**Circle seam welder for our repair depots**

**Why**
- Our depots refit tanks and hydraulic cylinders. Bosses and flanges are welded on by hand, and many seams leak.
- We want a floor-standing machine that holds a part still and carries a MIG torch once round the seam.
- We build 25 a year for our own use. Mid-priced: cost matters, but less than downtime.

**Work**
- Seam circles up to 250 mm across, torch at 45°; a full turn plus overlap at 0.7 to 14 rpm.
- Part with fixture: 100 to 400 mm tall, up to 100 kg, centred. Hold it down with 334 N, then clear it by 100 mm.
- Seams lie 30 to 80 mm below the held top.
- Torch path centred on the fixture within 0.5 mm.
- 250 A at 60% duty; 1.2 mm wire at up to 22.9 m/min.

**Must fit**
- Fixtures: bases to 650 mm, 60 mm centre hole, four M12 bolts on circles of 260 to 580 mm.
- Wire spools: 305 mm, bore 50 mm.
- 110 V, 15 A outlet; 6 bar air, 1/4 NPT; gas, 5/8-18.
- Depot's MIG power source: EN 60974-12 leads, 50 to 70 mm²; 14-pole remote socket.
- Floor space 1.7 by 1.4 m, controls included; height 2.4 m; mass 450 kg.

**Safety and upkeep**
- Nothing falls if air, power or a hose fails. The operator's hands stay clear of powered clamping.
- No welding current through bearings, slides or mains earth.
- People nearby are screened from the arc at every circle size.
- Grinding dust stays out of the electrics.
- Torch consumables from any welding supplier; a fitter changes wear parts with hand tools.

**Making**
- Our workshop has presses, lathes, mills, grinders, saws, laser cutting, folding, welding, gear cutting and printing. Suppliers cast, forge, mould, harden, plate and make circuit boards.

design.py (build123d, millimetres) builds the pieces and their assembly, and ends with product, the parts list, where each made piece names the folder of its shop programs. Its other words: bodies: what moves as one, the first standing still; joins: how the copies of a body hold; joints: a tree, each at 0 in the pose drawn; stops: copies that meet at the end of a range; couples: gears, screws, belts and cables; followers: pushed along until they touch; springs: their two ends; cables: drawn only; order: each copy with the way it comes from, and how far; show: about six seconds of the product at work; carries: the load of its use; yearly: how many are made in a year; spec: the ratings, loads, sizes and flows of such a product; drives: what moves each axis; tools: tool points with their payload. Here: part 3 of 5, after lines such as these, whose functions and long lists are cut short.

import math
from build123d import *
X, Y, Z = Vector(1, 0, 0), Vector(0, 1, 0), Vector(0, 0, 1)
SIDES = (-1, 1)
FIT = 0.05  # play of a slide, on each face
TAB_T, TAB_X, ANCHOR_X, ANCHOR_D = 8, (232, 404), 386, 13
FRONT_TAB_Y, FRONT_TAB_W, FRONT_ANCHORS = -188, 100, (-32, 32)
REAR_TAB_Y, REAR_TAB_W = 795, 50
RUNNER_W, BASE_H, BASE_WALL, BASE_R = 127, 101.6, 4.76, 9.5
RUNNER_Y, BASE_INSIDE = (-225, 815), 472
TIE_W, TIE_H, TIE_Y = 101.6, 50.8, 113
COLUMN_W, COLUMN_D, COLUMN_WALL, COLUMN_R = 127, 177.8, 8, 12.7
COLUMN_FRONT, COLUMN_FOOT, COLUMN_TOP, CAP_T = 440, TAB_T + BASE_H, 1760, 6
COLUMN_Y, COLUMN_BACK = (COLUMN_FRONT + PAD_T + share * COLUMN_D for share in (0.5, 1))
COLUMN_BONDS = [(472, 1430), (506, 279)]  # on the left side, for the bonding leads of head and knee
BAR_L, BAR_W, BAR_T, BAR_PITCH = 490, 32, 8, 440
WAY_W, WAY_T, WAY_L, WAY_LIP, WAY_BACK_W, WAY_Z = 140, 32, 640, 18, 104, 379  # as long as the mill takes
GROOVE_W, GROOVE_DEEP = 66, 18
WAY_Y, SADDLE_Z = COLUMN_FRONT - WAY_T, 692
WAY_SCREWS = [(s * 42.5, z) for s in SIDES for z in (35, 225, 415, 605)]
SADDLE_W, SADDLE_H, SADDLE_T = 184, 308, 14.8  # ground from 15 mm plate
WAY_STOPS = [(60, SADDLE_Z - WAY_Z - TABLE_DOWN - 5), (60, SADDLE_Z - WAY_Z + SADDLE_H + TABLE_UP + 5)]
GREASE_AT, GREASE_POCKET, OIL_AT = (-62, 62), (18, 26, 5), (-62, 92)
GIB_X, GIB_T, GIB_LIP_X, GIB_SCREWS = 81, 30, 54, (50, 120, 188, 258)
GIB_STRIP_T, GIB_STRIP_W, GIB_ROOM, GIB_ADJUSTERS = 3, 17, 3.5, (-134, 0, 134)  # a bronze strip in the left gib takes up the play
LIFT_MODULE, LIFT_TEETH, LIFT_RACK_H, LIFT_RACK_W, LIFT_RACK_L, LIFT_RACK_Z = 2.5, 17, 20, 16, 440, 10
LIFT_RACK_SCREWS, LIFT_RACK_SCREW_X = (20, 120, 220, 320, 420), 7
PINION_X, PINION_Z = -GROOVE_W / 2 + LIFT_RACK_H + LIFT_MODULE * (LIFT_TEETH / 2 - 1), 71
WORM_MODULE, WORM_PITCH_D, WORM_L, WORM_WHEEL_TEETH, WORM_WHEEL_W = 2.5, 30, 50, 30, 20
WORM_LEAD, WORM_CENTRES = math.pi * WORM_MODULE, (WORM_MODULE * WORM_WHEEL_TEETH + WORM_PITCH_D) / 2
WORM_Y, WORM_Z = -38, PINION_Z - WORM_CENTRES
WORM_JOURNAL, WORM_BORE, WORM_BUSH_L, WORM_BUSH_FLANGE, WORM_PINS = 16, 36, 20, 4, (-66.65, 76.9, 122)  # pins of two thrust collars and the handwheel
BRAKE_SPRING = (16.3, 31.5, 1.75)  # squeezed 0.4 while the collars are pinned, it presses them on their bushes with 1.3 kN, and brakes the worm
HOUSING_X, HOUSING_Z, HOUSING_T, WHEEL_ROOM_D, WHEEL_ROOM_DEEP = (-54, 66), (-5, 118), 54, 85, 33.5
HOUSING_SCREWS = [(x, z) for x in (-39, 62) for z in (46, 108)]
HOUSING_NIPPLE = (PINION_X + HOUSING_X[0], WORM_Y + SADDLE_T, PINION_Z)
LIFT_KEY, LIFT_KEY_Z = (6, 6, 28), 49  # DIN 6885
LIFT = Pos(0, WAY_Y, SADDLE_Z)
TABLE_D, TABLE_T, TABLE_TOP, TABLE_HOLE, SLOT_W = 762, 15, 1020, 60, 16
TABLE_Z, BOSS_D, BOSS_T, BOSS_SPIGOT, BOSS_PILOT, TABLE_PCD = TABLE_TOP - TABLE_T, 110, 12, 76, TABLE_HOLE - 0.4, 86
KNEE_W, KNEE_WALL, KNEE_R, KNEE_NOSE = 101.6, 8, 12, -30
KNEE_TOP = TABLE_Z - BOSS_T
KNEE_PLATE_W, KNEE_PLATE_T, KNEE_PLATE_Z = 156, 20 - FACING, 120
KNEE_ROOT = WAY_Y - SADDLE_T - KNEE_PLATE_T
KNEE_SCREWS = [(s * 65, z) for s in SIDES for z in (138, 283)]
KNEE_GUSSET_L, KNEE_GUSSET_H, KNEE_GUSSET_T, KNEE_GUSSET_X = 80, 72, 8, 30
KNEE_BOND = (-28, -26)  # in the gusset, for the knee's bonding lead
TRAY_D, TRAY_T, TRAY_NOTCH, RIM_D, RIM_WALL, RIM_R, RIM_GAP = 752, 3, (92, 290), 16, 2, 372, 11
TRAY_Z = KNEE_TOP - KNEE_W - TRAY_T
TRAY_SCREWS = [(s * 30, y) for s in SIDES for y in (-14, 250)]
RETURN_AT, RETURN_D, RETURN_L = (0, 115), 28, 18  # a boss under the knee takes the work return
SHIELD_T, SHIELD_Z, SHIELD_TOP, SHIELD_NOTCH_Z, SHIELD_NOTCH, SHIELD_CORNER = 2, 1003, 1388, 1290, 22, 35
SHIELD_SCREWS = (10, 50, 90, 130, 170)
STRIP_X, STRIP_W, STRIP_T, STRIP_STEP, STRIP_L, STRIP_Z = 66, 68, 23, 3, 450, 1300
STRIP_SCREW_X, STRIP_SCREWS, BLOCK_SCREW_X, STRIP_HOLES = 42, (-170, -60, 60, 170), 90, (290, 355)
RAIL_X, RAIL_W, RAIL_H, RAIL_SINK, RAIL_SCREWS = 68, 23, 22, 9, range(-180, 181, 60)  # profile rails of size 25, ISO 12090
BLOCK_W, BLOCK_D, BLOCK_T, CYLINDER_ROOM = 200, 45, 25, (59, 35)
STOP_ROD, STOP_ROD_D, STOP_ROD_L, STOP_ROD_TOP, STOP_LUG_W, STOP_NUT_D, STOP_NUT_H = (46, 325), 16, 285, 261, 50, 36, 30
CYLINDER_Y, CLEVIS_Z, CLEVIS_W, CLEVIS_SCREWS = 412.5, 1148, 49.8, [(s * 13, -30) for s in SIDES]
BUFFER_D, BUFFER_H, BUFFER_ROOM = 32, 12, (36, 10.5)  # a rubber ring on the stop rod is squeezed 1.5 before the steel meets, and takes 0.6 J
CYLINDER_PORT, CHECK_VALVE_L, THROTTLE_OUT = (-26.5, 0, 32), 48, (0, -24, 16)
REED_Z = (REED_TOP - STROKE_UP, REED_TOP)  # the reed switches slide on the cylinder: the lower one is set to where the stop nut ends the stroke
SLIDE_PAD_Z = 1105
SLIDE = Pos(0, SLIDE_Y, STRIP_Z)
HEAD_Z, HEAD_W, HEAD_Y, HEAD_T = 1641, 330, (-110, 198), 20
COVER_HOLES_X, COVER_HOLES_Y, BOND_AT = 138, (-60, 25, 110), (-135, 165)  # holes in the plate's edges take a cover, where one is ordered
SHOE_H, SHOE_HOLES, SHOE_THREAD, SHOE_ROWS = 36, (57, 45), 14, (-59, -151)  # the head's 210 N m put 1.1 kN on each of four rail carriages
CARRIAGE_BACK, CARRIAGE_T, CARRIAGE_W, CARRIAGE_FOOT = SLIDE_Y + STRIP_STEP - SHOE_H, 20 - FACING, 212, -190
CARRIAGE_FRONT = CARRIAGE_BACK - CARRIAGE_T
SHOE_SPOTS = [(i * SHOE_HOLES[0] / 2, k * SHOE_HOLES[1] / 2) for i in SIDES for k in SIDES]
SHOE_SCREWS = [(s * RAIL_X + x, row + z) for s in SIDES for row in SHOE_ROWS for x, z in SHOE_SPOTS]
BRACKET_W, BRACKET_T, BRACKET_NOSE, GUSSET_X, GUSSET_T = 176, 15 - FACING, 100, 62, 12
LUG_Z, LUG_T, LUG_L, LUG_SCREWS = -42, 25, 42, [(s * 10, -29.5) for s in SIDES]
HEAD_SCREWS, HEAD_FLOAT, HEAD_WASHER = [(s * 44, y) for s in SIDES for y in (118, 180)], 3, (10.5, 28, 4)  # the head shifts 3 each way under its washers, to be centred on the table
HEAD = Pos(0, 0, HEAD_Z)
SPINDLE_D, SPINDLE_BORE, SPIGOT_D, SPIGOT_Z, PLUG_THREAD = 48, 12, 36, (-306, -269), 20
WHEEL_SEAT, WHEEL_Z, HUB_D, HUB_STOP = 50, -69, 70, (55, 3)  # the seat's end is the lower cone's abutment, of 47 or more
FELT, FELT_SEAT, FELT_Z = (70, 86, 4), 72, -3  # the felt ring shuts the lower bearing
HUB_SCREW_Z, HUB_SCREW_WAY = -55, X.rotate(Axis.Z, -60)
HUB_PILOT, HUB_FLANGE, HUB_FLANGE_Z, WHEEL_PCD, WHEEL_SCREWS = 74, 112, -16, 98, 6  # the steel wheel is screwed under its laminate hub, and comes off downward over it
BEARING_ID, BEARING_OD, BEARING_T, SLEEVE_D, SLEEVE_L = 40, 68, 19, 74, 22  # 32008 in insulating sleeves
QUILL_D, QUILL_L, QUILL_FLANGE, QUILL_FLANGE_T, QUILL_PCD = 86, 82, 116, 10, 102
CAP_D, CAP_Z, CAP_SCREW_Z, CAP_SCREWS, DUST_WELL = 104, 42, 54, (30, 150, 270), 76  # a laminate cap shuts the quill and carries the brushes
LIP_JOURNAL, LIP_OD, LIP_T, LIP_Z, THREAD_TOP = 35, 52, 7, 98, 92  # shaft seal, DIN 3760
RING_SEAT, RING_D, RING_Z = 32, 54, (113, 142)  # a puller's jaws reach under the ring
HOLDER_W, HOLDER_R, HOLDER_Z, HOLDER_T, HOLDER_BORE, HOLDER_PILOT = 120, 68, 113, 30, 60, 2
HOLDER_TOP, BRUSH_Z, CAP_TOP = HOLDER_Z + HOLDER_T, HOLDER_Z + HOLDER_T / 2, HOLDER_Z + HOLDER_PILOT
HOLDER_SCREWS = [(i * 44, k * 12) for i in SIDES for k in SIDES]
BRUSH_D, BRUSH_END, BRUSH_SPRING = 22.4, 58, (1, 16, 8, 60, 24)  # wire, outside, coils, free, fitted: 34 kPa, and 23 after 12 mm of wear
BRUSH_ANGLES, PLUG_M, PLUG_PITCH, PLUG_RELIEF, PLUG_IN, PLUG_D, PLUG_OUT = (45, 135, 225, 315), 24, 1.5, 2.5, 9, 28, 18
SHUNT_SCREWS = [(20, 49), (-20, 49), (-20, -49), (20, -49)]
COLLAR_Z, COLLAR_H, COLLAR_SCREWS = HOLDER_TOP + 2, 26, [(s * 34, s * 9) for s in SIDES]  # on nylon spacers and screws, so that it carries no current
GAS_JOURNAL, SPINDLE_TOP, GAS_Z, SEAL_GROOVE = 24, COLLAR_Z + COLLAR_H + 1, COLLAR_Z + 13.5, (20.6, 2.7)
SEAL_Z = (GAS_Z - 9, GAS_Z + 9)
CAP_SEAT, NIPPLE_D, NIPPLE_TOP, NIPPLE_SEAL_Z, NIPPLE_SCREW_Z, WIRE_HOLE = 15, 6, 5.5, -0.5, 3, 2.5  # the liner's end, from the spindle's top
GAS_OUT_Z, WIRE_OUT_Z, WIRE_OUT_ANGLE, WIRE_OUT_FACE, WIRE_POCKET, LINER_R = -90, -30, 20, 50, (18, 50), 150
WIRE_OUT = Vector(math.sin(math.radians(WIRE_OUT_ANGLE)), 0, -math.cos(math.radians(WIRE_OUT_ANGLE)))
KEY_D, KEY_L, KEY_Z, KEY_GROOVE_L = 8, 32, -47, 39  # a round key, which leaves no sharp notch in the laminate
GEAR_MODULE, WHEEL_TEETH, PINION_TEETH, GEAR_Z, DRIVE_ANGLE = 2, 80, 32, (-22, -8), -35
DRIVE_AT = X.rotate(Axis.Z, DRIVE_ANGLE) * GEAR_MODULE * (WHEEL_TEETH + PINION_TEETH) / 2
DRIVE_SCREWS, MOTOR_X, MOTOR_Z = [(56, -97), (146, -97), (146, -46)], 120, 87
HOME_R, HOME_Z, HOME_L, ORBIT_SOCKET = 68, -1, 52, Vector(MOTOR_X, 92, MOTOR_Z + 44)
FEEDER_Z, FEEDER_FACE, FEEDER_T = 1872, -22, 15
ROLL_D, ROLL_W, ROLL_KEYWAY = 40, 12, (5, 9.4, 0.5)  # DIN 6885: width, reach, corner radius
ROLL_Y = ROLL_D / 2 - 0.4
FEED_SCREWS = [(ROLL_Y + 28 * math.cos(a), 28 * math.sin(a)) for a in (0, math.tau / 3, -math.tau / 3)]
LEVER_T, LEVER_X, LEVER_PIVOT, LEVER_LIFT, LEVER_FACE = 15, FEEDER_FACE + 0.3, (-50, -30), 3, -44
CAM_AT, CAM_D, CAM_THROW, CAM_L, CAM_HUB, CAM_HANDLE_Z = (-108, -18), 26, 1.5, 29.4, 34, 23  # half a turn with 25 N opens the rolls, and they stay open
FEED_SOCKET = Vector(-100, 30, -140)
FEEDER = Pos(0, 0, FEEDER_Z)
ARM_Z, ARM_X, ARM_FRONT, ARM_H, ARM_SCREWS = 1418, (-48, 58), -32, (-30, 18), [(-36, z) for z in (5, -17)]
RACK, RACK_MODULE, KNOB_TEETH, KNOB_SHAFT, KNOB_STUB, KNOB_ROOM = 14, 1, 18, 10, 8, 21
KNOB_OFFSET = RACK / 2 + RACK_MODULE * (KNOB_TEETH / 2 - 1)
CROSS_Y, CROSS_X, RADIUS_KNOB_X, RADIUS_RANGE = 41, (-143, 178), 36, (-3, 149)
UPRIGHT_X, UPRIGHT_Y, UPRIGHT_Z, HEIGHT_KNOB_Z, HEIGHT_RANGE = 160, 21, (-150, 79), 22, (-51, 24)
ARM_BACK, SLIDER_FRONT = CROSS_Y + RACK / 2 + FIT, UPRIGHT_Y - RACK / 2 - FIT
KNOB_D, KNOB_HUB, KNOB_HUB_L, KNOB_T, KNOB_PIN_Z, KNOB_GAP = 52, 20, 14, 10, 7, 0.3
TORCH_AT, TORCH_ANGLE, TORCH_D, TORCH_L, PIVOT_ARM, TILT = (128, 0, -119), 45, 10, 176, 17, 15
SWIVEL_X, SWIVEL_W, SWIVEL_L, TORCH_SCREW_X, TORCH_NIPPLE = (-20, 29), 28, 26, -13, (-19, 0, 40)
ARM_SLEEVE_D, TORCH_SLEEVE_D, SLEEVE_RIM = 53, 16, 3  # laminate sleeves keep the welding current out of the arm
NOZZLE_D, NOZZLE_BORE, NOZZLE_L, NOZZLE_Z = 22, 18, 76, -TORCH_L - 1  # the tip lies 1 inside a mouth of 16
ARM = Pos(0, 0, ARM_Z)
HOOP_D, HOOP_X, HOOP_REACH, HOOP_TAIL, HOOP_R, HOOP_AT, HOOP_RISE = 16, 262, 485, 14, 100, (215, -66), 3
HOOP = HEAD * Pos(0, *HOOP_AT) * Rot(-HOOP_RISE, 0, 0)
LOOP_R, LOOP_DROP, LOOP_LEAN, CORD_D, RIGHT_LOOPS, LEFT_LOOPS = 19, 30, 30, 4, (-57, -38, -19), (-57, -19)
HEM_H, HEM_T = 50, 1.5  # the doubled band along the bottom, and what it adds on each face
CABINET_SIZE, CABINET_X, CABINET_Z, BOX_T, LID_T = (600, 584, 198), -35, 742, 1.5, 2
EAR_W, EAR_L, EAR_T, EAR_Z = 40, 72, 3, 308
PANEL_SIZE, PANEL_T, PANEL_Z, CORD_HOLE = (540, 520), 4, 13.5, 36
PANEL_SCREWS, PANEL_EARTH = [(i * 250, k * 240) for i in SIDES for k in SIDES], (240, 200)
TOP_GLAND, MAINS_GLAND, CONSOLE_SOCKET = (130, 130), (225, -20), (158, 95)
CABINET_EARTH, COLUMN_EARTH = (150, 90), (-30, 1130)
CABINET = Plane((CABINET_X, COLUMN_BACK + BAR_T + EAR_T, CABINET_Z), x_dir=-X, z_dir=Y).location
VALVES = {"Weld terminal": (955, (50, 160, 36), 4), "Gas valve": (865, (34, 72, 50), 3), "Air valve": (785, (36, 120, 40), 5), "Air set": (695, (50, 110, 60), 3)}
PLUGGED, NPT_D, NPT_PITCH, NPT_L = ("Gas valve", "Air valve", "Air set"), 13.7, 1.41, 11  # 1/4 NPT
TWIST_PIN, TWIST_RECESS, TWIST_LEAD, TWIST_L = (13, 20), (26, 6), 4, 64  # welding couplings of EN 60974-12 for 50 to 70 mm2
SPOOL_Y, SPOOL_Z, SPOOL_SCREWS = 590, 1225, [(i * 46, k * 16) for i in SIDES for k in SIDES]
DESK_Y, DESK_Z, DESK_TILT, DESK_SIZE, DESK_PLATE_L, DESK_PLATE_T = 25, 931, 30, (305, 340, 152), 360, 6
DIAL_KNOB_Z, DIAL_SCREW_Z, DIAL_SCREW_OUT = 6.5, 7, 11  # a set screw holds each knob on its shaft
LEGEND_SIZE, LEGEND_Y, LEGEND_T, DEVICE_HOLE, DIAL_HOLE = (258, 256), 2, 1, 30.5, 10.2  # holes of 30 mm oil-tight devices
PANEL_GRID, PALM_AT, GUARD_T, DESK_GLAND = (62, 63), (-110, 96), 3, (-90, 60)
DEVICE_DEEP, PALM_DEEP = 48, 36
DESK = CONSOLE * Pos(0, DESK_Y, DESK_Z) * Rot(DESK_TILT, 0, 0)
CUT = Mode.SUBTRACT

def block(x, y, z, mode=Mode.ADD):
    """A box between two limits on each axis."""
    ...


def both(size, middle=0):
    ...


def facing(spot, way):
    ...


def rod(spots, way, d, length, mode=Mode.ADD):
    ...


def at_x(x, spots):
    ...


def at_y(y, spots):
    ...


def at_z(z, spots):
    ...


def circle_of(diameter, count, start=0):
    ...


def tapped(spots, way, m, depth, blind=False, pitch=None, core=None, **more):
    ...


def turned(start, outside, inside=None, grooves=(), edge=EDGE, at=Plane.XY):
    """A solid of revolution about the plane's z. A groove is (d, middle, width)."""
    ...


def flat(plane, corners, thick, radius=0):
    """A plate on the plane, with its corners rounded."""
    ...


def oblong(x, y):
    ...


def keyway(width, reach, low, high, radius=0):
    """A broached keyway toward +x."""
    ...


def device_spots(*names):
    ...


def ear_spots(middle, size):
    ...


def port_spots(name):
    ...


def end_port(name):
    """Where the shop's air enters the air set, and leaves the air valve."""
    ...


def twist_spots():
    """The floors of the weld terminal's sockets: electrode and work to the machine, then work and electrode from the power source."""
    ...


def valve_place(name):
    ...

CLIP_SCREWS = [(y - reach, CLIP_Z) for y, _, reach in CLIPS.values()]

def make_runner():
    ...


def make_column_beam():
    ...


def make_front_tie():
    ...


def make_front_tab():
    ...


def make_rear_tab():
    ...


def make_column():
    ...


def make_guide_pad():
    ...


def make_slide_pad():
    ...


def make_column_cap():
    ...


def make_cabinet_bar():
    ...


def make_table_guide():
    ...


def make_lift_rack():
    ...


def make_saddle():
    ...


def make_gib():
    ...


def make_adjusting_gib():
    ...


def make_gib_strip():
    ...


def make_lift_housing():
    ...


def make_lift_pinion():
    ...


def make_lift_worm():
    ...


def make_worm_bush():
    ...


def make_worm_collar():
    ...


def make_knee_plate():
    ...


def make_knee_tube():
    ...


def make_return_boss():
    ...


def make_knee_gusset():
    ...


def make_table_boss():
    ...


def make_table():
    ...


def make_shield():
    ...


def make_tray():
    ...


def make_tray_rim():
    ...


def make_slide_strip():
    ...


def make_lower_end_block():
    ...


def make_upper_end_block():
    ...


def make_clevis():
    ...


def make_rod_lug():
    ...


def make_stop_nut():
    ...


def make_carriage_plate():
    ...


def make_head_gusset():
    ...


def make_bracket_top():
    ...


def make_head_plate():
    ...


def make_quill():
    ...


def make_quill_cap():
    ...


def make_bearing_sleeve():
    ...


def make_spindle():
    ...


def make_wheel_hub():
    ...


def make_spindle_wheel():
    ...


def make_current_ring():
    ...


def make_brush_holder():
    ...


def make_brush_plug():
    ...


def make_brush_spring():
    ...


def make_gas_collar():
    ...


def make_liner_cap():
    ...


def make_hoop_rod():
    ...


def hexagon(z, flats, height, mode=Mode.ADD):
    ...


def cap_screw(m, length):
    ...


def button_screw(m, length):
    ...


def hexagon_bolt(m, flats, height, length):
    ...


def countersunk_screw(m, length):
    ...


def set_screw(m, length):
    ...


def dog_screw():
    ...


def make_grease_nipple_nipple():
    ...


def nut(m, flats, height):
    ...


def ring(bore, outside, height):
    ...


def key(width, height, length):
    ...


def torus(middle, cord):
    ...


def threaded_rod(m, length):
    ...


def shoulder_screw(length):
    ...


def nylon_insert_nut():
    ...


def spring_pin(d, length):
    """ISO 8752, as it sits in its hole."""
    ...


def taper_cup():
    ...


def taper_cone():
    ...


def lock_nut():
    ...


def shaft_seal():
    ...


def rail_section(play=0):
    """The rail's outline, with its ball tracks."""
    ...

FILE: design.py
def profile_rail():
    length, spots = STRIP_L - 2 * BLOCK_T, [(0, y, RAIL_H) for y in RAIL_SCREWS]
    with BuildPart() as rail:
        flat(Plane.XZ.offset(-length / 2), rail_section(), length)
        rod(spots, -Z, 7, RAIL_H, CUT)
        rod(spots, -Z, 11, RAIL_SINK, CUT)
    return rail.part


def rail_carriage():
    with BuildPart() as shoe:
        block(both(47), both(58), (5.5, SHOE_H))
        block(both(70), both(58), (SHOE_H - SHOE_THREAD, SHOE_H))
        block(both(45.6), both(84), (5.5, SHOE_H - 1.5))  # end caps with wipers
        with BuildSketch(Plane.XZ):
            Polygon(*rail_section(FIT), align=None)
        extrude(amount=42, both=True, mode=CUT)
        rod(at_z(SHOE_H, SHOE_SPOTS), -Z, 8, SHOE_THREAD, CUT)
    return shoe.part


# ---- Bought: drives

def handwheel():
    with BuildPart() as wheel:
        turned(-15.9, [(34, 20)])
        turned(13, [(160, 31)], [(126, 31)], edge=5)
        for angle in (0, 120, 240):
            way = X.rotate(Axis.Z, angle)
            flat(Plane((0, 0, 0), x_dir=way, z_dir=way.cross(Z)).offset(-7), [(10, 3), (70, 19), (70, 26), (10, 13)], 14)
        turned(30, [(6, 32), (14, 40), (12, 24, 80), (24, 90), (24, 12, 97)], at=Plane(X * 71.5))
        rod([(0, 0, -16)], Z, WORM_JOURNAL, 40, CUT)
        rod([(17, 0, 0)], -X, 5, 34, CUT)
    return wheel.part


def worm_wheel():
    """Plunge-hobbed: its teeth wrap the worm, and bear on it along a line."""
    m, r, slope = WORM_MODULE, WORM_PITCH_D / 2, math.tan(math.radians(20))

    def thread_at(side, u, z):
        """A flank of the hob, u from its axis toward the wheel and z to the side."""
        return side * (WORM_LEAD / 4 + (r - math.hypot(u, z)) * slope) + WORM_LEAD * math.atan2(z, u) / math.tau

    def flank(side, z):
        """The points that it cuts in the wheel as the two roll on each other, from tip to root."""
        tip, points = math.sqrt((r + 1.25 * m) ** 2 - z * z), []
        for u in (r - 1.2 * m + (tip - r + 1.2 * m) * k / 5 for k in range(6)):
            contact = (r - u) * 0.01 / (thread_at(side, u + 0.01, z) - thread_at(side, u, z))
            points.append(Vector(WORM_CENTRES - u, contact, z).rotate(Axis.Z, math.degrees((thread_at(side, u, z) - contact) / (WORM_CENTRES - r))))
        return points, Vector(WORM_CENTRES - tip, thread_at(side, tip, z), z)

    def gap_at(z):
        (left, left_root), (right, right_root) = (flank(side, z) for side in SIDES)
        lines = [(left[-1], left_root), (left_root, right_root), (right_root, right[-1]), (right[0], right[0] + X * 2), (right[0] + X * 2, left[0] + X * 2), (left[0] + X * 2, left[0])]
        return Wire([*[Edge.make_spline(points, parameters=list(range(6))) for points in (left, right)], *[Edge.make_line(*ends) for ends in lines]])

    gap = Solid.make_loft([gap_at(k * (WORM_WHEEL_W / 4 + 0.05)) for k in range(-2, 3)])
    with BuildPart() as wheel:
        turned(-21.5, [(34, -WORM_WHEEL_W / 2), (m * (WORM_WHEEL_TEETH + 3), WORM_WHEEL_W / 2)], [(18, WORM_WHEEL_W / 2)])
        Torus(WORM_CENTRES, r - m, mode=CUT)
        keyway(LIFT_KEY[0], 11.8, -21.5, WORM_WHEEL_W / 2)
        with PolarLocations(0, WORM_WHEEL_TEETH, 90):
            add(gap, mode=CUT, clean=False)
    return wheel.part


def air_cylinder():
    with BuildPart() as barrel:
        turned(22, [(53, 307), (32, 318)], [(0, 45), (16.1, 318)], grooves=[(51, z, 2) for z in (64, 280)], edge=1)
        flat(Plane.YZ.offset(-8), oblong(both(24), (-12, 23)), 16, 5)
        rod([(8, 0, 0)], -X, 10.05, 16, CUT)
        rod([CYLINDER_PORT], X, NPT_D, NPT_L, CUT)
        rod([(-20, 0, 54)], -X, 14, 22)  # the rod side breathes through a silencer
        rod(at_x(20, [(0, 34), (0, 294)]), X, 6, 9)  # needles of the end cushions
        for z in REED_Z:  # reed switches
            block((-23, -16), (-23, -16), (z, z + 22))
    return barrel.part


def check_valve():
    with BuildPart() as body:
        turned(-9, [(NPT_D, 2)])
        hexagon(2, 19, CHECK_VALVE_L - 2)
        turned(7, [(5, 20), (9, 26)], at=Plane((0, 0, 30), z_dir=Y))  # it meters the air out, as the head sinks
        rod([(0, -7, 30)], -Y, 10, 14)  # pilot port
        rod([(0, 0, CHECK_VALVE_L)], -Z, NPT_D, NPT_L, CUT)
    return body.part


def lift_throttle():
    """It meters the air in, as the head rises, and lets it out freely."""
    with BuildPart() as body:
        turned(-9, [(NPT_D, 2), (18, 26), (5, 36), (11, 42)])
        hexagon(2, 17, 5)
        rod([THROTTLE_OUT], Y, 14, -THROTTLE_OUT[1])
    return body.part


def piston_rod():
    with BuildPart() as piston:
        turned(170, [(16, 441), (12, 474)])
    return piston.part


def orbit_gearmotor():
    x, y = DRIVE_AT.X, DRIVE_AT.Y
    with BuildPart() as motor:
        flat(Plane.XY.offset(HEAD_T), [(26, -107), (156, -107), (156, -34), (58, -34), (26, -62)], 8, 4)
        flat(Plane.YZ.offset(26), oblong((-104, -64), (HEAD_T + 4, 106)), 9, 3)
        rod([(x, y, HEAD_T)], Z, 56, 50)
        rod([(x, y, HEAD_T - 4)], Z, 35.9, 4)  # pilot
        flat(Plane.YZ.offset(33), oblong((-90, -44), (68, 104)), 80, 6)
        turned(64, [(72, 107), (58, 111), (24, 114)], edge=2, at=Plane((x, y, 0)))
        turned(-106, [(22, 36, -98), (36, -46), (36, 70, -36), (76, -26), (84, 128), (80, 150), (56, 178)], grooves=[(82, -8, 1.5)], edge=2, at=Plane((MOTOR_X, 0, MOTOR_Z), z_dir=Y))
        rod([(MOTOR_X - 45, 138, MOTOR_Z)], X, 18, 90)  # brush caps
        rod([(x + u, y + v, 106) for u, v in circle_of(60, 4, 45)], Z, 7, 7)  # screw heads on the worm box's cover and the motor's flange
        rod([(MOTOR_X + u, -34, MOTOR_Z + v) for u, v in circle_of(60, 4, 45)], -Y, 7, 6.5)
        turned(0, [(18, 44), (12, 52)], at=Plane(ORBIT_SOCKET - Z * 44))
        rod([(x, y, 0)], Z, 20.1, 60, CUT)
        rod(at_z(HEAD_T, DRIVE_SCREWS), Z, 6.6, 8, CUT)
    return motor.part


def output_shaft(d, seat, length, hole):
    """A gearmotor's shaft with its key, the end at z = 0."""
    with BuildPart() as shaft:
        turned(0, [(d - 0.02, seat), (d + 4, length)])
        block((0, d / 2 + 2), both(4.98), (1, seat))
        rod([(0, 0, 0)], Z, hole, 14, CUT)
    return shaft.part

def feed_gearmotor():
    face = FEEDER_FACE - FEEDER_T
    with BuildPart() as motor:
        flat(Plane.YZ.offset(-120), oblong((-34, 58), (-46, 34)), face + 120, 12)
        flat(Plane.XY.offset(-60), oblong((-132, -68), (-40, 26)), 78, 8)
        turned(-face - 5, [(25.9, 100), (62, 132), (40, 138)], edge=1, at=Plane((0, ROLL_Y, 0), z_dir=-X))
        turned(-190, [(66, -170), (60, -66), (44, 26)], edge=2, at=Plane((-100, -8, 0)))
        flat(Plane.XY.offset(-70), oblong((-150, -56), (-50, 34)), 11, 8)
        turned(-38, [(20, 0), (52, 34), (52, 40, 41), (16, 44)], edge=2, at=Plane((-100, -8, -140), z_dir=-Y))  # brush housing
        rod([FEED_SOCKET], Y, 12, 8)
        rod([(face + 6, ROLL_Y, 0)], -X, 18.1, 46, CUT)
        rod(at_x(face, FEED_SCREWS), -X, 6, 14, CUT)
    return motor.part


def brush():
    with BuildPart() as piece:
        rod([(22, 0, 0)], X, BRUSH_D, BRUSH_END - 22)
        Cylinder(RING_D / 2, 30, mode=CUT)
    return piece.part


def home_switch():
    with BuildPart() as piece:
        turned(0, [(12, HOME_L)])
    return piece.part


def wire_spool():
    with BuildPart() as spool:
        turned(14, [(305, 18), (250, 110), (305, 114)], [(50.2, 114)], edge=1)
        with PolarLocations(66, 6, 30):
            Cylinder(28, 240, mode=CUT)
    return spool.part


def spool_hub():
    with BuildPart() as hub:
        flat(Plane.XY, oblong(both(110), both(76)), 5, 6)
        turned(0, [(58, 13.9), (50, 114.1), (64, 126)])
        rod(at_z(0, SPOOL_SCREWS), Z, 9, 5, CUT)
    return hub.part


# ---- Bought: torch, fittings and curtains

def torch():
    with BuildPart() as barrel:
        turned(-146, [(TORCH_D, SWIVEL_L / 2 + SLEEVE_RIM), (18, 44)], [(6, -138), (6.5, 44)])
        x, _, top = TORCH_NIPPLE
        for d, start, mode in ((11, -5, Mode.ADD), (4, 0, CUT)):  # elbow for gas and current
            rod([(start, 0, 24)], -X, d, start - x, mode)
            rod([(x, 0, top)], -Z, d, top - 24 + d / 2 + 1, mode)
        for way in (X, Y):  # diffuser
            rod([way * -5 - Z * 134], way, 2.5, 10, CUT)
    return barrel.part


def contact_tip():
    with BuildPart() as tip:
        turned(-TORCH_L, [(3.5, 6, -166), (6, -152), (7, -146), (6, -139)], [(1.3, -139)], edge=0.2)
    return tip.part


def gas_nozzle():
    with BuildPart() as nozzle:
        turned(0, [(19, NOZZLE_D, 20), (NOZZLE_D, NOZZLE_L)], [(16, NOZZLE_BORE, 20), (NOZZLE_BORE, NOZZLE_L)], edge=0.3)
    return nozzle.part


def nozzle_insulator():
    with BuildPart() as bush:
        turned(-24, [(NOZZLE_BORE + 0.04, 0), (NOZZLE_D, 4)], [(TORCH_D - 0.04, 4)])
    return bush.part


def liner_nipple():
    with BuildPart() as nipple:
        turned(-9, [(NIPPLE_D - 0.1, NIPPLE_TOP)], [(5, -4), (1.8, NIPPLE_TOP)], grooves=[(3.55, NIPPLE_SEAL_Z, 2)], edge=0.3)
    return nipple.part


def conduit_fitting():
    with BuildPart() as fitting:
        turned(-7, [(10, 0.5), (16, 17), (12.5, 18), (15, 20)], [(6, 4), (10.1, 20)], edge=0.3)
        hexagon(-7, 6, 11, CUT)  # the key goes in through the mouth
    return fitting.part


def hose_nipple(m, thread, body, length, bore):
    with BuildPart() as nipple:
        turned(-thread, [(m, 0), (bore + 4, length)], [(bore, length)], edge=0.3)
        hexagon(0, body, 7)
        rod([(0, 0, 0)], Z, bore, length, CUT)
    return nipple.part


def hose_elbow():
    with BuildPart() as elbow:
        turned(-10, [(12, 2), (16, 22)])
        rod([(0, 0, 13)], X, 12, 18)
        rod([(0, 0, -10)], Z, 6, 25, CUT)
        rod([(0, 0, 13)], X, 6, 18, CUT)
    return elbow.part


def cable_lug(width, thick, barrel, length):
    """A tubular lug for M10; its barrel ends so far from the screw."""
    with BuildPart() as lug:
        flat(Plane.XY, oblong((-width / 2, 22), both(width)), thick, 4)
        rod([(20, 0, (barrel + 1) / 2)], X, barrel, length - 20)
        rod([(0, 0, 0)], Z, 10.5, thick, CUT)
    return lug.part


def weld_plug():
    """Its rubber grip reaches into the socket's shroud, so that no metal lies open."""
    with BuildPart() as plug:
        turned(-TWIST_RECESS[1] - TWIST_PIN[1], [(TWIST_PIN[0], -TWIST_RECESS[1]), (TWIST_RECESS[0] - 0.4, 0.5), (32, 46), (32, 24, TWIST_L)])
    return plug.part


def cord_bush():
    with BuildPart() as piece:
        turned(-6, [(CORD_HOLE + 0.2, 0), (42, 2)], [(30, 2)])
    return piece.part


def curtain_tie():
    """A cord wound once round the hoop, with a loop below that passes through an eyelet of the curtain."""
    with BuildPart() as tie:
        Torus((HOOP_D + CORD_D) / 2 + 0.05, CORD_D / 2)
        with Locations(Pos(0, -LOOP_DROP, 1.5)):
            Torus(LOOP_R, CORD_D / 2 - 0.1)
    return tie.part


def tie_place(side, y):
    return HOOP * Plane((side * HOOP_X, y, 0), x_dir=X, z_dir=-Y).location * Rot(0, 0, side * LOOP_LEAN)


def curtain(rows, side, loops):
    """Canvas gathered in pleats, lofted from the hem at the top to the one at the bottom."""
    eased = [[p + (q - p) * f for p, q in zip(a, b)] for a, b in zip(rows[1:], rows[2:]) for f in (0.25, 0.75)][:-1]
    seam = [[p + (q - p) * rise / (rows[-2][0] - rows[-1][0]) for p, q in zip(rows[-1], rows[-2])] for rise in (HEM_H + 2, HEM_H)]
    sections = []
    for z, x0, y0, x1, y1, belly, pleat in [*rows[:2], *eased, *seam, rows[-1]]:
        middle = [Vector(side * (x0 + (x1 - x0) * t + belly * math.sin(math.pi * t) + pleat * math.sin(math.pi * t) ** 0.5 * math.sin(7 * math.pi * t + z / 260)), y0 + (y1 - y0) * t, z) for t in (k / 28 for k in range(29))]
        faces = [[p + X * (s * (1 + 0.06 * pleat + HEM_T * (z <= seam[1][0]))) for p in middle] for s in SIDES]
        sections.append(Wire([*[Edge.make_spline(face, parameters=list(range(29))) for face in faces], *[Edge.make_line(faces[0][k], faces[1][k]) for k in (0, -1)]]))
    with BuildPart() as cloth:
        add(Solid.make_loft(sections, ruled=True))
        with Locations(*[tie_place(side, y) * facing((0, -LOOP_DROP - LOOP_R - 2.8, 1.5), X) for y in loops]):
            Cylinder(5, 30, mode=CUT)  # eyelets
    return cloth.part


# ---- Bought: controls

def module(size):
    """An electrical unit with a row of terminals at each end and two screw ears."""
    width, length, height = size
    with BuildPart() as unit:
        block(both(width), both(length), (0, 0.6 * height))
        block(both(width), both(0.55 * length), (0, height))
        block(both(14), both(length + 28), (0, 3))
        rod(at_z(0, ear_spots((0, 0), size)), Z, 4.5, 3, CUT)
    return unit.part


def valve(name):
    """A unit on the column's side, with a foot for one screw at each end."""
    height, length, out = VALVES[name][1]
    with BuildPart() as unit:
        flat(Plane.XY, oblong(both(height + 28), both(54)), 3, 3)
        flat(Plane.XY, oblong(both(height), both(length)), out, 4)
        if name in PLUGGED:
            rod(port_spots(name)[:-1], Z, 17, 10)
            rod(port_spots(name)[-1:], Z, 12, 10)
        else:  # insulating shrouds, with the live metal at the bottom of a recess
            rod(port_spots(name), Z, TWIST_RECESS[0] + 8, 10)
            rod([Vector(spot) + Z * 10 for spot in port_spots(name)], -Z, *TWIST_RECESS, CUT)
            rod(twist_spots(), -Z, TWIST_PIN[0], TWIST_PIN[1] + 1, CUT)
        if name.startswith("Air"):
            rod([end_port(name)], Y, NPT_D, NPT_L, CUT)
        rod([(s * (height / 2 + 7), s * 20, 0) for s in SIDES], Z, 5.5, 3, CUT)
    return unit.part


def gland(m, holes, bores):
    with BuildPart() as piece:
        turned(-9, [(m, 0), (m + 5, 5), (m + 2, 16)], edge=1)
        for spot, bore in zip(at_z(-9, holes), bores):
            rod([spot], Z, bore, 25, CUT)
    return piece.part


def round_plug(m, outside, length, angled=False):
    """A keyed plug; its coupling nut takes 8 of the socket's thread, and an angled one's cable leaves along x."""
    with BuildPart() as plug:
        turned(0, [(outside, 14), (outside - 3, 16), (outside - 1, length - 8), (outside - 1, outside * (0.9 if angled else 0.6), length)], [(m, 8), (0, length)])
        if angled:
            rod([(0, 0, length - 7)], X, 12, 30)
    return plug.part


def panel_socket():
    with BuildPart() as socket:
        turned(-9, [(32, 0), (40, 4), (32, 14)], edge=1)
    return socket.part


def operator(cap, panel=LID_T + LEGEND_T, grip=False, deep=DEVICE_DEEP):
    """A 30 mm oil-tight device that goes in from behind; z = 0 is the face under its ring."""
    with BuildPart() as device:
        turned(-panel - 10, [(38, -panel), (30, 8), *cap])
        block(both(36), both(44), (-panel - deep, -panel - 10))
        if grip:
            block(both(6), both(22), (cap[-1][-1], cap[-1][-1] + 14))
    return device.part


def panel_ring():
    with BuildPart() as piece:
        turned(0, [(38, 6), (38, 33, 10)], [(30, 10)], edge=0.3)
    return piece.part


def mushroom():
    with BuildPart() as head:
        turned(0, [(22, 8), (40, 15), (40, 24, 20)], [(10, 7), (0, 20)])
    return head.part


def potentiometer():
    with BuildPart() as pot:
        turned(-22, [(28, -LID_T - LEGEND_T), (10, 6)], [(0, 0), (6.04, 6)])
    return pot.part


def dial_shaft():
    with BuildPart() as shaft:
        turned(0, [(6, 18)])
    return shaft.part


def dial():
    with BuildPart() as plate:
        turned(0, [(50, 1)], [(10.2, 1)], edge=0.1)
        with PolarLocations(21, 11, -60, 330):
            with Locations((0, 0, 1)):
                Box(5, 0.8, 0.6, mode=CUT)
    return plate.part


def dial_knob():
    with BuildPart() as knob:
        turned(0, [(28, 4), (25, 22, 17)], [(6.02, 12), (0, 17)])
        tapped([(14, 0, DIAL_SCREW_Z)], -X, 4, 14)
        block(both(0.8), (2, 12), (16.6, 17), mode=CUT)  # the pointer
    return knob.part


def palm_guard():
    with BuildPart() as guard:
        for inset, mode in ((0, Mode.ADD), (GUARD_T, CUT)):
            with BuildSketch(Plane.XZ):
                with BuildLine():
                    Polyline((33 - inset, 50), (33 - inset, inset), (inset - 33, inset), (inset - 33, 50))
                    RadiusArc((inset - 33, 50), (33 - inset, 50), 33 - inset)
                make_face()
            extrude(amount=25, both=True, mode=mode)
        rod([(0, 0, 0)], Z, DEVICE_HOLE, GUARD_T, CUT)
    return guard.part


def ring_lug(hole=4.3, width=8, thick=0.8, barrel=4.5):
    with BuildPart() as lug:
        flat(Plane.XY, oblong(both(width), (-width - 1, width / 2)), thick, 2)
        rod([(0, 1 - width, barrel / 2 + 0.25)], -Y, barrel, 2 * barrel)
        rod([(0, 0, 0)], Z, hole, thick, CUT)
    return lug.part


def mains_plug():
    with BuildPart() as plug:
        turned(0, [(36, 40), (36, 16, 62)], edge=2)
        for s in SIDES:  # NEMA 5-15
            block(both(1.5, s * 6.35), both(6.3, 3), (-16, 0))
        rod([(0, -9, 0)], -Z, 4.7, 20)
    return plug.part


def seats(spots, way, frame=Location()):
    """Places for screws that bear on the spots and point along way."""
    return [frame * facing(spot, -way) for spot in spots]


def along(spot, z_dir, x_dir):
    return Plane(spot, x_dir=x_dir, z_dir=z_dir).location


def set_out(piece, *places):
    return [place * piece for place in places]


FLIP = Rot(180, 0, 0)
WAY = Pos(0, WAY_Y, WAY_Z)
WORM = LIFT * along((PINION_X, WORM_Y, WORM_Z), X, -Z)
LIFT_SHAFT = LIFT * along((PINION_X, 17, PINION_Z), -Y, X) * Rot(0, 0, 180)
LEFT_GIB = LIFT * Pos(0, 0, SADDLE_H / 2) * Rot(0, 180, 0)
CYLINDER = Pos(0, CYLINDER_Y, CLEVIS_Z)
CHECK_VALVE = CYLINDER * along(CYLINDER_PORT, -X, -Y)
THROTTLE = CHECK_VALVE * Pos(0, 0, CHECK_VALVE_L)
RAILS = [SLIDE * along((s * RAIL_X, STRIP_STEP, STRIP_L / 2), -Y, X) for s in SIDES]
DRIVE = HEAD * Pos(DRIVE_AT + Z * (GEAR_Z[0] - 0.5)) * Rot(0, 0, DRIVE_ANGLE * (1 + WHEEL_TEETH / PINION_TEETH) + 180 + 180 / PINION_TEETH)
BRUSHES = [HEAD * Pos(0, 0, BRUSH_Z) * Rot(0, 0, angle) for angle in BRUSH_ANGLES]
SHUNT_LUGS = [HEAD * Pos(x, y, HOLDER_TOP) * Rot(0, 0, math.copysign(90, x)) for x, y in SHUNT_SCREWS]
CAP_WAYS = [X.rotate(Axis.Z, angle) for angle in CAP_SCREWS]
LINER_END = HEAD * Pos(0, 0, SPINDLE_TOP)
BEARINGS = [HEAD * Pos(0, 0, BEARING_T) * FLIP, HEAD * Pos(0, 0, QUILL_L - BEARING_T)]
ROLL = FEEDER * along((0, ROLL_Y, 0), X, Y)
IDLER = FEEDER * along((0, ROLL_Y - ROLL_D, 0), X, Y)
CAM = FEEDER * along((LEVER_X, CAM_AT[0], CAM_AT[1] + CAM_THROW), X, -Z)
RADIUS_PINION = ARM * along((RADIUS_KNOB_X, ARM_BACK, -KNOB_OFFSET), -Y, Z)
HEIGHT_PINION = ARM * along((UPRIGHT_X - KNOB_OFFSET, SLIDER_FRONT, HEIGHT_KNOB_Z), Y, X)
KNOBS = [RADIUS_PINION * Pos(0, 0, ARM_BACK - ARM_FRONT + KNOB_GAP), HEIGHT_PINION * Pos(0, 0, CROSS_Y + RACK / 2 - SLIDER_FRONT + KNOB_GAP)]
STOP_NUT = Pos(*STOP_ROD, STRIP_Z + STRIP_L)
WIRE_PORT = HEAD * facing(Z * WIRE_OUT_Z + WIRE_OUT * WIRE_OUT_FACE, WIRE_OUT)
GAS_PORT = HEAD * along((0, -SPINDLE_D / 2, GAS_OUT_Z), -Y, (1, 0, -1))
# The electrode lead on the brush holder and the work return under the knee, and their plugs
WELD_LUG, BOND_LUG = (22, 4, 17, 48), (17, 2.5, 10, 36)  # for 70 and 25 mm2: width, thickness, barrel, reach
WELD_LUGS = [HEAD * along((0, HOLDER_W / 2, BRUSH_Z), Y, (-1, 0, 1)), along((*RETURN_AT, KNEE_TOP - KNEE_W - RETURN_L), -Z, (-3, -2, 0))]
WELD_PLUGS = [valve_place("Weld terminal") * Pos(spot + Z * TWIST_RECESS[1]) for spot in twist_spots()[:2]]
# Bonding leads from head to column, and from knee to column
BOND_LUGS = [HEAD * along((*BOND_AT, HEAD_T), Z, Y), along((-COLUMN_W / 2, *COLUMN_BONDS[0]), -X, Z),
             Pos(0, KNEE_ROOT, KNEE_TOP - KNEE_W) * along((-KNEE_GUSSET_X - KNEE_GUSSET_T, *KNEE_BOND), -X, (0, -1, -1)), along((-COLUMN_W / 2, *COLUMN_BONDS[1]), -X, (0, -2, 1))]
SPOOL = along((-COLUMN_W / 2, SPOOL_Y, SPOOL_Z), -X, Z)
PANEL = CABINET * Pos(0, 0, PANEL_Z + PANEL_T)
EARS = [Pos(x, COLUMN_BACK + BAR_T, CABINET_Z + s * EAR_Z) * along((0, 0, 0), Y, -s * X) for s in SIDES for x in both(BAR_PITCH, CABINET_X)]
LEGEND = DESK * Pos(0, 0, DESK_SIZE[2] + LID_T + LEGEND_T)
PALMS = [DESK * along((s * DESK_SIZE[0] / 2, *PALM_AT), s * X, Z) for s in SIDES]
GLANDS = [CABINET * facing((*MAINS_GLAND, 0), -Z), DESK * facing((DESK_GLAND[0], DESK_SIZE[1] / 2, DESK_GLAND[1]), Y)]
SOCKET = CABINET * facing((-CABINET_SIZE[0] / 2, *CONSOLE_SOCKET), -X)
ORBIT_PLUG, FEED_PLUG = HEAD * along(ORBIT_SOCKET, Z, (-1, 1, 0)), FEEDER * facing(FEED_SOCKET, Y)
SIGNAL_PLUGS = {**{name: valve_place(name) * Pos(Vector(port_spots(name)[-1]) + Z * 2) for name in PLUGGED}, "Home switch": HEAD * Pos(0, HOME_R, HOME_Z + HOME_L - 8)}
ENTRY = CABINET * along((TOP_GLAND[0], CABINET_SIZE[1] / 2, TOP_GLAND[1]), Y, X)
ENTRY_HOLES = circle_of(32, 9) + [(0, 0)]
STOP_BUTTON = LEGEND * Pos(device_spots("Stop switch")[0])
# Earth points on column, panel, cabinet, cover, console box and lid; each lug's wire leaves along -y
STUDS = [CABINET * along((60, 120, CABINET_SIZE[2]), -Z, -Y), DESK * Pos(85, 140, BOX_T), DESK * along((0, 130, DESK_SIZE[2]), -Z, -Y)]
EARTHS = [along(at_y(COLUMN_BACK, [COLUMN_EARTH])[0], Y, -X), PANEL * Pos(PANEL_EARTH), CABINET * along((CABINET_SIZE[0] / 2 - BOX_T, *CABINET_EARTH), -X, Y), *[place * Pos(0, 0, 1) for place in STUDS]]
CLIP_PLACES = [along((-COLUMN_W / 2, *spot), -X, Y) for spot in CLIP_SCREWS]
PLUG, REMOTE_PLUG = along((-400, 1085, 18), (1, -1, 0), Z), along((-505, 1165, 15), (0.3, -1, 0), Z)
FLUSH, RAISED, LENS, STEM = [(24, 11)], [(24, 17)], [(26, 20), (26, 14, 27)], [(14, 13), (10, 19)]


def on_legend(*names, z=0):
    return [LEGEND * Pos(x, y, z) for x, y in device_spots(*names)]


if __name__ == "__main__":
    assembly = Compound(children=[
        *set_out(make_front_tab(), *[Pos(0, FRONT_TAB_Y, 0) * Rot(0, 0, a) for a in (0, 180)]),  # Front tab
        *set_out(make_rear_tab(), *[Pos(0, REAR_TAB_Y, 0) * Rot(0, 0, a) for a in (0, 180)]),  # Rear tab
        *set_out(make_runner(), *[Pos(s * (BASE_INSIDE + RUNNER_W) / 2, RUNNER_Y[0], TAB_T + BASE_H / 2) for s in SIDES]),  # Runner
        Pos(-BASE_INSIDE / 2, COLUMN_Y, TAB_T + BASE_H / 2) * make_column_beam(),  # Column beam
        Pos(-BASE_INSIDE / 2, TIE_Y, TAB_T + TIE_H / 2) * make_front_tie(),  # Front tie
        Pos(0, COLUMN_Y, COLUMN_FOOT) * make_column(),  # Column
        Pos(0, COLUMN_Y, COLUMN_TOP) * make_column_cap(),  # Column cap
        Pos(0, COLUMN_FRONT, WAY_Z) * make_guide_pad(),  # Guide pad
        Pos(0, COLUMN_FRONT, SLIDE_PAD_Z) * make_slide_pad(),  # Slide pad
        *set_out(make_cabinet_bar(), *[Pos(CABINET_X - BAR_L / 2, COLUMN_BACK + BAR_T / 2, CABINET_Z + s * EAR_Z) for s in SIDES]),  # Cabinet bar

        WAY * make_table_guide(),  # Table guide
        *set_out(cap_screw(8, 40), *seats(at_y(8.5, WAY_SCREWS), Y, WAY)),  # Guide screw
        *set_out(cap_screw(6, 16), *seats(at_y(0, WAY_STOPS), Y, WAY)),  # Table stop
        WAY * Pos((LIFT_RACK_H - GROOVE_W) / 2, GROOVE_DEEP - LIFT_RACK_W / 2, LIFT_RACK_Z) * make_lift_rack(),  # Lift rack
        *set_out(cap_screw(6, 20), *seats([(LIFT_RACK_SCREW_X - GROOVE_W / 2, GROOVE_DEEP - LIFT_RACK_W + 6.5, LIFT_RACK_Z + z) for z in LIFT_RACK_SCREWS], Y, WAY)),  # Lift rack screw
        LIFT * make_saddle(),  # Saddle
        LIFT * facing((OIL_AT[0], -SADDLE_T, OIL_AT[1]), -Y) * set_screw(8, 8),  # Oil plug
        LIFT * Pos(0, 0, SADDLE_H / 2) * make_gib(),  # Gib
        LEFT_GIB * make_adjusting_gib(),  # Adjusting gib
        LEFT_GIB * Pos((WAY_W + GIB_STRIP_T) / 2 + FIT, WAY_LIP / 2, -SADDLE_H / 2) * make_gib_strip(),  # Gib strip
        *set_out(dog_screw(), *seats([(WAY_W / 2 + FIT + GIB_STRIP_T, WAY_LIP / 2, z) for z in GIB_ADJUSTERS], -X, LEFT_GIB)),  # Gib adjuster
        *set_out(nut(8, 13, 6.8), *seats([(SADDLE_W / 2, WAY_LIP / 2, z) for z in GIB_ADJUSTERS], -X, LEFT_GIB)),  # Gib nut
        *set_out(cap_screw(8, 25), *seats([(s * GIB_X, 8.5 - SADDLE_T, z) for s in SIDES for z in GIB_SCREWS], Y, LIFT)),  # Gib screw
        LIFT_SHAFT * Pos(0, 0, 17.3) * ring(20, 26.04, 15),  # Saddle bush
        LIFT_SHAFT * make_lift_pinion(),  # Lift pinion
        LIFT_SHAFT * Pos(5.5, 0, LIFT_KEY_Z) * key(*LIFT_KEY),  # Lift key
        LIFT_SHAFT * Pos(0, 0, 17 - WORM_Y) * worm_wheel(),  # Worm wheel
        LIFT * Pos(0, -SADDLE_T, 0) * make_lift_housing(),  # Lift housing
        LIFT_SHAFT * Pos(0, 0, 65.5) * ring(14, 20.04, 14),  # Housing bush
        *set_out(make_grease_nipple_nipple(), *seats(at_y(GREASE_POCKET[2] - SADDLE_T, [GREASE_AT]), Y, LIFT), LIFT * Pos(0, -SADDLE_T, 0) * facing(HOUSING_NIPPLE, -X)),  # Grease nipple
        *set_out(cap_screw(8, 20), *seats(at_y(-8.5, HOUSING_SCREWS), -Y, LIFT)),  # Housing screw
        WORM * make_lift_worm(),  # Lift worm
        *set_out(make_worm_bush(), WORM * Pos(0, 0, HOUSING_X[0]), WORM * Pos(0, 0, HOUSING_X[1]) * FLIP),  # Worm bush
        WORM * Pos(0, 0, HOUSING_X[0] - WORM_BUSH_FLANGE - BRAKE_SPRING[2]) * ring(*BRAKE_SPRING),  # Brake spring
        *set_out(make_worm_collar(), *[WORM * Pos(0, 0, z) for z in WORM_PINS[:-1]]),  # Worm collar
        WORM * Pos(0, 0, WORM_PINS[-1]) * handwheel(),  # Handwheel
        *set_out(spring_pin(5, 28), *[WORM * facing((-14, 0, z), X) for z in WORM_PINS]),  # Worm pin

        LIFT * Pos(0, -SADDLE_T, 0) * make_knee_plate(),  # Knee plate
        Pos(0, KNEE_NOSE, KNEE_TOP - KNEE_W / 2) * make_knee_tube(),  # Knee tube
        *set_out(make_knee_gusset(), *[Pos(x, KNEE_ROOT, KNEE_TOP - KNEE_W) for x in (-KNEE_GUSSET_X - KNEE_GUSSET_T, KNEE_GUSSET_X)]),  # Knee gusset
        Pos(0, 0, KNEE_TOP) * make_table_boss(),  # Table boss
        Pos(*RETURN_AT, KNEE_TOP - KNEE_W - RETURN_L) * make_return_boss(),  # Return boss
        *set_out(cap_screw(10, 20), *seats(at_y(10.5 - SADDLE_T - KNEE_PLATE_T, KNEE_SCREWS), Y, LIFT)),  # Knee screw
        Pos(0, 0, TRAY_Z) * make_tray(),  # Tray
        Pos(0, 0, TRAY_Z + TRAY_T + RIM_D / 2) * Rot(0, 0, 90 + RIM_GAP) * make_tray_rim(),  # Tray rim
        *set_out(cap_screw(8, 12), *seats(at_z(TRAY_Z, TRAY_SCREWS), Z)),  # Tray screw
        Pos(0, 0, TABLE_Z) * make_table(),  # Table
        *set_out(countersunk_screw(8, 25), *seats(at_z(TABLE_TOP - 0.24, circle_of(TABLE_PCD, 3, 90)), -Z)),  # Table screw
        Pos(0, 0, SHIELD_Z) * make_shield(),  # Shield
        *set_out(button_screw(5, 12), *[Rot(0, 0, a) * facing((TABLE_D / 2 + SHIELD_T, 0, TABLE_Z + TABLE_T / 2), X) for a in SHIELD_SCREWS]),  # Shield screw
        facing((-196, 0, TABLE_TOP + NOZZLE_D / 2), (-0.4, 0.92, 0)) * gas_nozzle(),  # Spare nozzle
        Pos(-249, 17, TABLE_TOP) * ring(14, 26, 22),  # Weld boss

        *set_out(make_slide_strip(), *[SLIDE * Pos(0, 0, STRIP_L / 2) * Rot(0, a, 0) * Pos(STRIP_X, STRIP_T / 2, -STRIP_L / 2) for a in (0, 180)]),  # Slide strip
        *set_out(cap_screw(8, 30), *seats([(s * STRIP_SCREW_X, STRIP_STEP + 8.5, STRIP_L / 2 + z) for s in SIDES for z in STRIP_SCREWS], Y, SLIDE)),  # Strip screw
        CYLINDER * make_clevis(),  # Clevis
        *set_out(cap_screw(8, 50), *seats(at_y(-5.5, CLEVIS_SCREWS), Y, CYLINDER)),  # Clevis screw
        CYLINDER * air_cylinder(),  # Air cylinder
        CYLINDER * piston_rod(),  # Piston rod
        CHECK_VALVE * check_valve(),  # Check valve
        THROTTLE * lift_throttle(),  # Lift throttle
        CYLINDER * facing((CLEVIS_W / 2 - 50, 0, 0), X) * shoulder_screw(50),  # Clevis pin
        CYLINDER * facing((CLEVIS_W / 2 - 50, 0, 0), -X) * nylon_insert_nut(),  # Clevis nut
        HEAD * Pos(0, CYLINDER_Y, LUG_Z - 6) * nut(12, 18, 6),  # Rod nut

        HEAD * Pos(0, CARRIAGE_BACK, LUG_Z) * make_rod_lug(),  # Rod lug
        SLIDE * make_lower_end_block(),  # Lower end block
        SLIDE * Pos(0, 0, STRIP_L - BLOCK_T) * make_upper_end_block(),  # Upper end block
        *set_out(cap_screw(10, 65), *seats([(s * BLOCK_SCREW_X, -BLOCK_D, z) for z in both(STRIP_L - BLOCK_T, STRIP_L / 2) for s in SIDES], Y, SLIDE)),  # Block screw
        *set_out(profile_rail(), *RAILS),  # Profile rail
        *set_out(cap_screw(6, 25), *[place * Pos(0, y, RAIL_H - RAIL_SINK) for place in RAILS for y in RAIL_SCREWS]),  # Rail screw
        *set_out(rail_carriage(), *[HEAD * along((s * RAIL_X, CARRIAGE_BACK + SHOE_H, z), -Y, X) for z in SHOE_ROWS for s in SIDES]),  # Rail carriage
        HEAD * Pos(0, CARRIAGE_BACK, 0) * make_carriage_plate(),  # Carriage plate
        *set_out(make_head_gusset(), *[HEAD * Pos(x, 0, 0) for x in (-GUSSET_X - GUSSET_T, GUSSET_X)]),  # Head gusset
        HEAD * make_bracket_top(),  # Bracket top
        HOOP * Pos(HOOP_D / 2 - HOOP_X, 0, 0) * make_hoop_rod(),  # Hoop rod
        *set_out(cap_screw(8, 30), *seats(at_y(CARRIAGE_FRONT, SHOE_SCREWS + LUG_SCREWS), Y, HEAD)),  # Carriage screw
        HEAD * Pos(*STOP_ROD, STOP_ROD_TOP) * threaded_rod(STOP_ROD_D, STOP_ROD_L),  # Stop rod
        HEAD * Pos(*STOP_ROD, -BRACKET_T - 8) * Rot(0, 0, 90) * nut(16, 24, 8),  # Stop rod nut
        HEAD * Pos(*STOP_ROD, 0) * ring(STOP_ROD_D, BUFFER_D, BUFFER_H),  # Stroke buffer
        STOP_NUT * make_stop_nut(),  # Stop nut
        STOP_NUT * facing((STOP_NUT_D / 2, 0, 11), X) * set_screw(6, 10),  # Stop nut screw

        HEAD * make_head_plate(),  # Head plate
        *set_out(ring(*HEAD_WASHER), *seats(at_z(HEAD_T, HEAD_SCREWS), -Z, HEAD)),  # Head washer
        *set_out(cap_screw(10, 35), *seats(at_z(HEAD_T + HEAD_WASHER[2], HEAD_SCREWS), -Z, HEAD)),  # Head screw
        HEAD * make_quill(),  # Quill
        *set_out(cap_screw(6, 25), *seats(at_z(HEAD_T + QUILL_FLANGE_T, circle_of(QUILL_PCD, 4)), -Z, HEAD)),  # Quill screw
        *set_out(make_bearing_sleeve(), *[place * Pos(0, 0, BEARING_T - SLEEVE_L) for place in BEARINGS]),  # Bearing sleeve
        *set_out(taper_cup(), *BEARINGS),  # Bearing cup
        *set_out(taper_cone(), *BEARINGS),  # Bearing cone
        HEAD * make_spindle(),  # Spindle
        HEAD * Pos(0, 0, SPIGOT_Z[0]) * FLIP * set_screw(14, 16),  # Spindle plug
        HEAD * Pos(-WHEEL_SEAT / 2, 0, KEY_Z - KEY_L / 2) * ring(0, KEY_D, KEY_L),  # Spindle key
        HEAD * make_wheel_hub(),  # Wheel hub
        HEAD * facing(HUB_SCREW_WAY * (WHEEL_SEAT / 2 + 9.96) + Z * HUB_SCREW_Z, HUB_SCREW_WAY) * set_screw(6, 10),  # Hub set screw
        HEAD * make_spindle_wheel(),  # Spindle wheel
        *set_out(button_screw(5, 16), *seats(at_z(GEAR_Z[0], circle_of(WHEEL_PCD, WHEEL_SCREWS)), Z, HEAD)),  # Wheel screw
        HEAD * Pos(0, 0, FELT_Z) * ring(*FELT),  # Felt ring
        HEAD * Pos(0, HOME_R, GEAR_Z[1]) * cap_screw(6, 12),  # Home screw
        HEAD * Pos(0, 0, QUILL_L) * lock_nut(),  # Spindle nut
        HEAD * Pos(0, 0, RING_Z[0]) * make_current_ring(),  # Current ring
        HEAD * make_quill_cap(),  # Quill cap
        *set_out(countersunk_screw(6, 20), *[HEAD * facing(way * (CAP_D / 2 - 0.18) + Z * CAP_SCREW_Z, way) for way in CAP_WAYS]),  # Quill cap screw
        HEAD * Pos(0, 0, LIP_Z + LIP_T) * FLIP * shaft_seal(),  # Shaft seal
        HEAD * Pos(0, 0, HOLDER_Z) * make_brush_holder(),  # Brush holder
        *set_out(cap_screw(6, 35), *seats(at_z(HOLDER_TOP - 6.5, HOLDER_SCREWS), -Z, HEAD)),  # Holder screw
        *set_out(brush(), *BRUSHES),  # Brush
        *set_out(make_brush_spring(), *[place * facing(X * BRUSH_END, X) for place in BRUSHES]),  # Brush spring
        *set_out(make_brush_plug(), *[place * facing(X * HOLDER_R, X) for place in BRUSHES]),  # Brush plug
        *set_out(ring_lug(5.3, 10, 1.5, 7), *SHUNT_LUGS),  # Shunt lug
        *set_out(cap_screw(5, 10), *[place * Pos(0, 0, 1.5) for place in SHUNT_LUGS]),  # Shunt screw
        *set_out(cable_lug(*WELD_LUG), *WELD_LUGS),  # Cable lug
        *set_out(cap_screw(10, 20), *[place * Pos(0, 0, WELD_LUG[1]) for place in WELD_LUGS]),  # Lug screw
        *set_out(cable_lug(*BOND_LUG), *BOND_LUGS),  # Bond lug
        *set_out(hexagon_bolt(10, 16, 6.4, 16), *[place * Pos(0, 0, BOND_LUG[1]) for place in BOND_LUGS]),  # Bond bolt
        *set_out(torus(22.5, 2), *[HEAD * Pos(0, 0, z) for z in SEAL_Z]),  # Gas seal
        *set_out(ring(4.3, 9, COLLAR_Z - HOLDER_TOP), *[HEAD * Pos(x, y, HOLDER_TOP) for x, y in COLLAR_SCREWS]),  # Collar spacer
        HEAD * Pos(0, 0, COLLAR_Z) * make_gas_collar(),  # Gas collar
        *set_out(cap_screw(4, 16), *seats(at_z(COLLAR_Z + 5, COLLAR_SCREWS), -Z, HEAD)),  # Collar screw
        HEAD * along((20, 0, GAS_Z), X, Y) * hose_nipple(10, 6, 12, 22, 4),  # Gas nipple
        LINER_END * make_liner_cap(),  # Liner cap
        LINER_END * liner_nipple(),  # Liner nipple
        LINER_END * Pos(0, 0, NIPPLE_SEAL_Z) * torus(5, 1.5),  # Liner seal
        LINER_END * facing((NIPPLE_D / 2 + 5.95, 0, NIPPLE_SCREW_Z), X) * set_screw(3, 6),  # Liner screw
        HEAD * Pos(0, HOME_R, HOME_Z) * home_switch(),  # Home switch
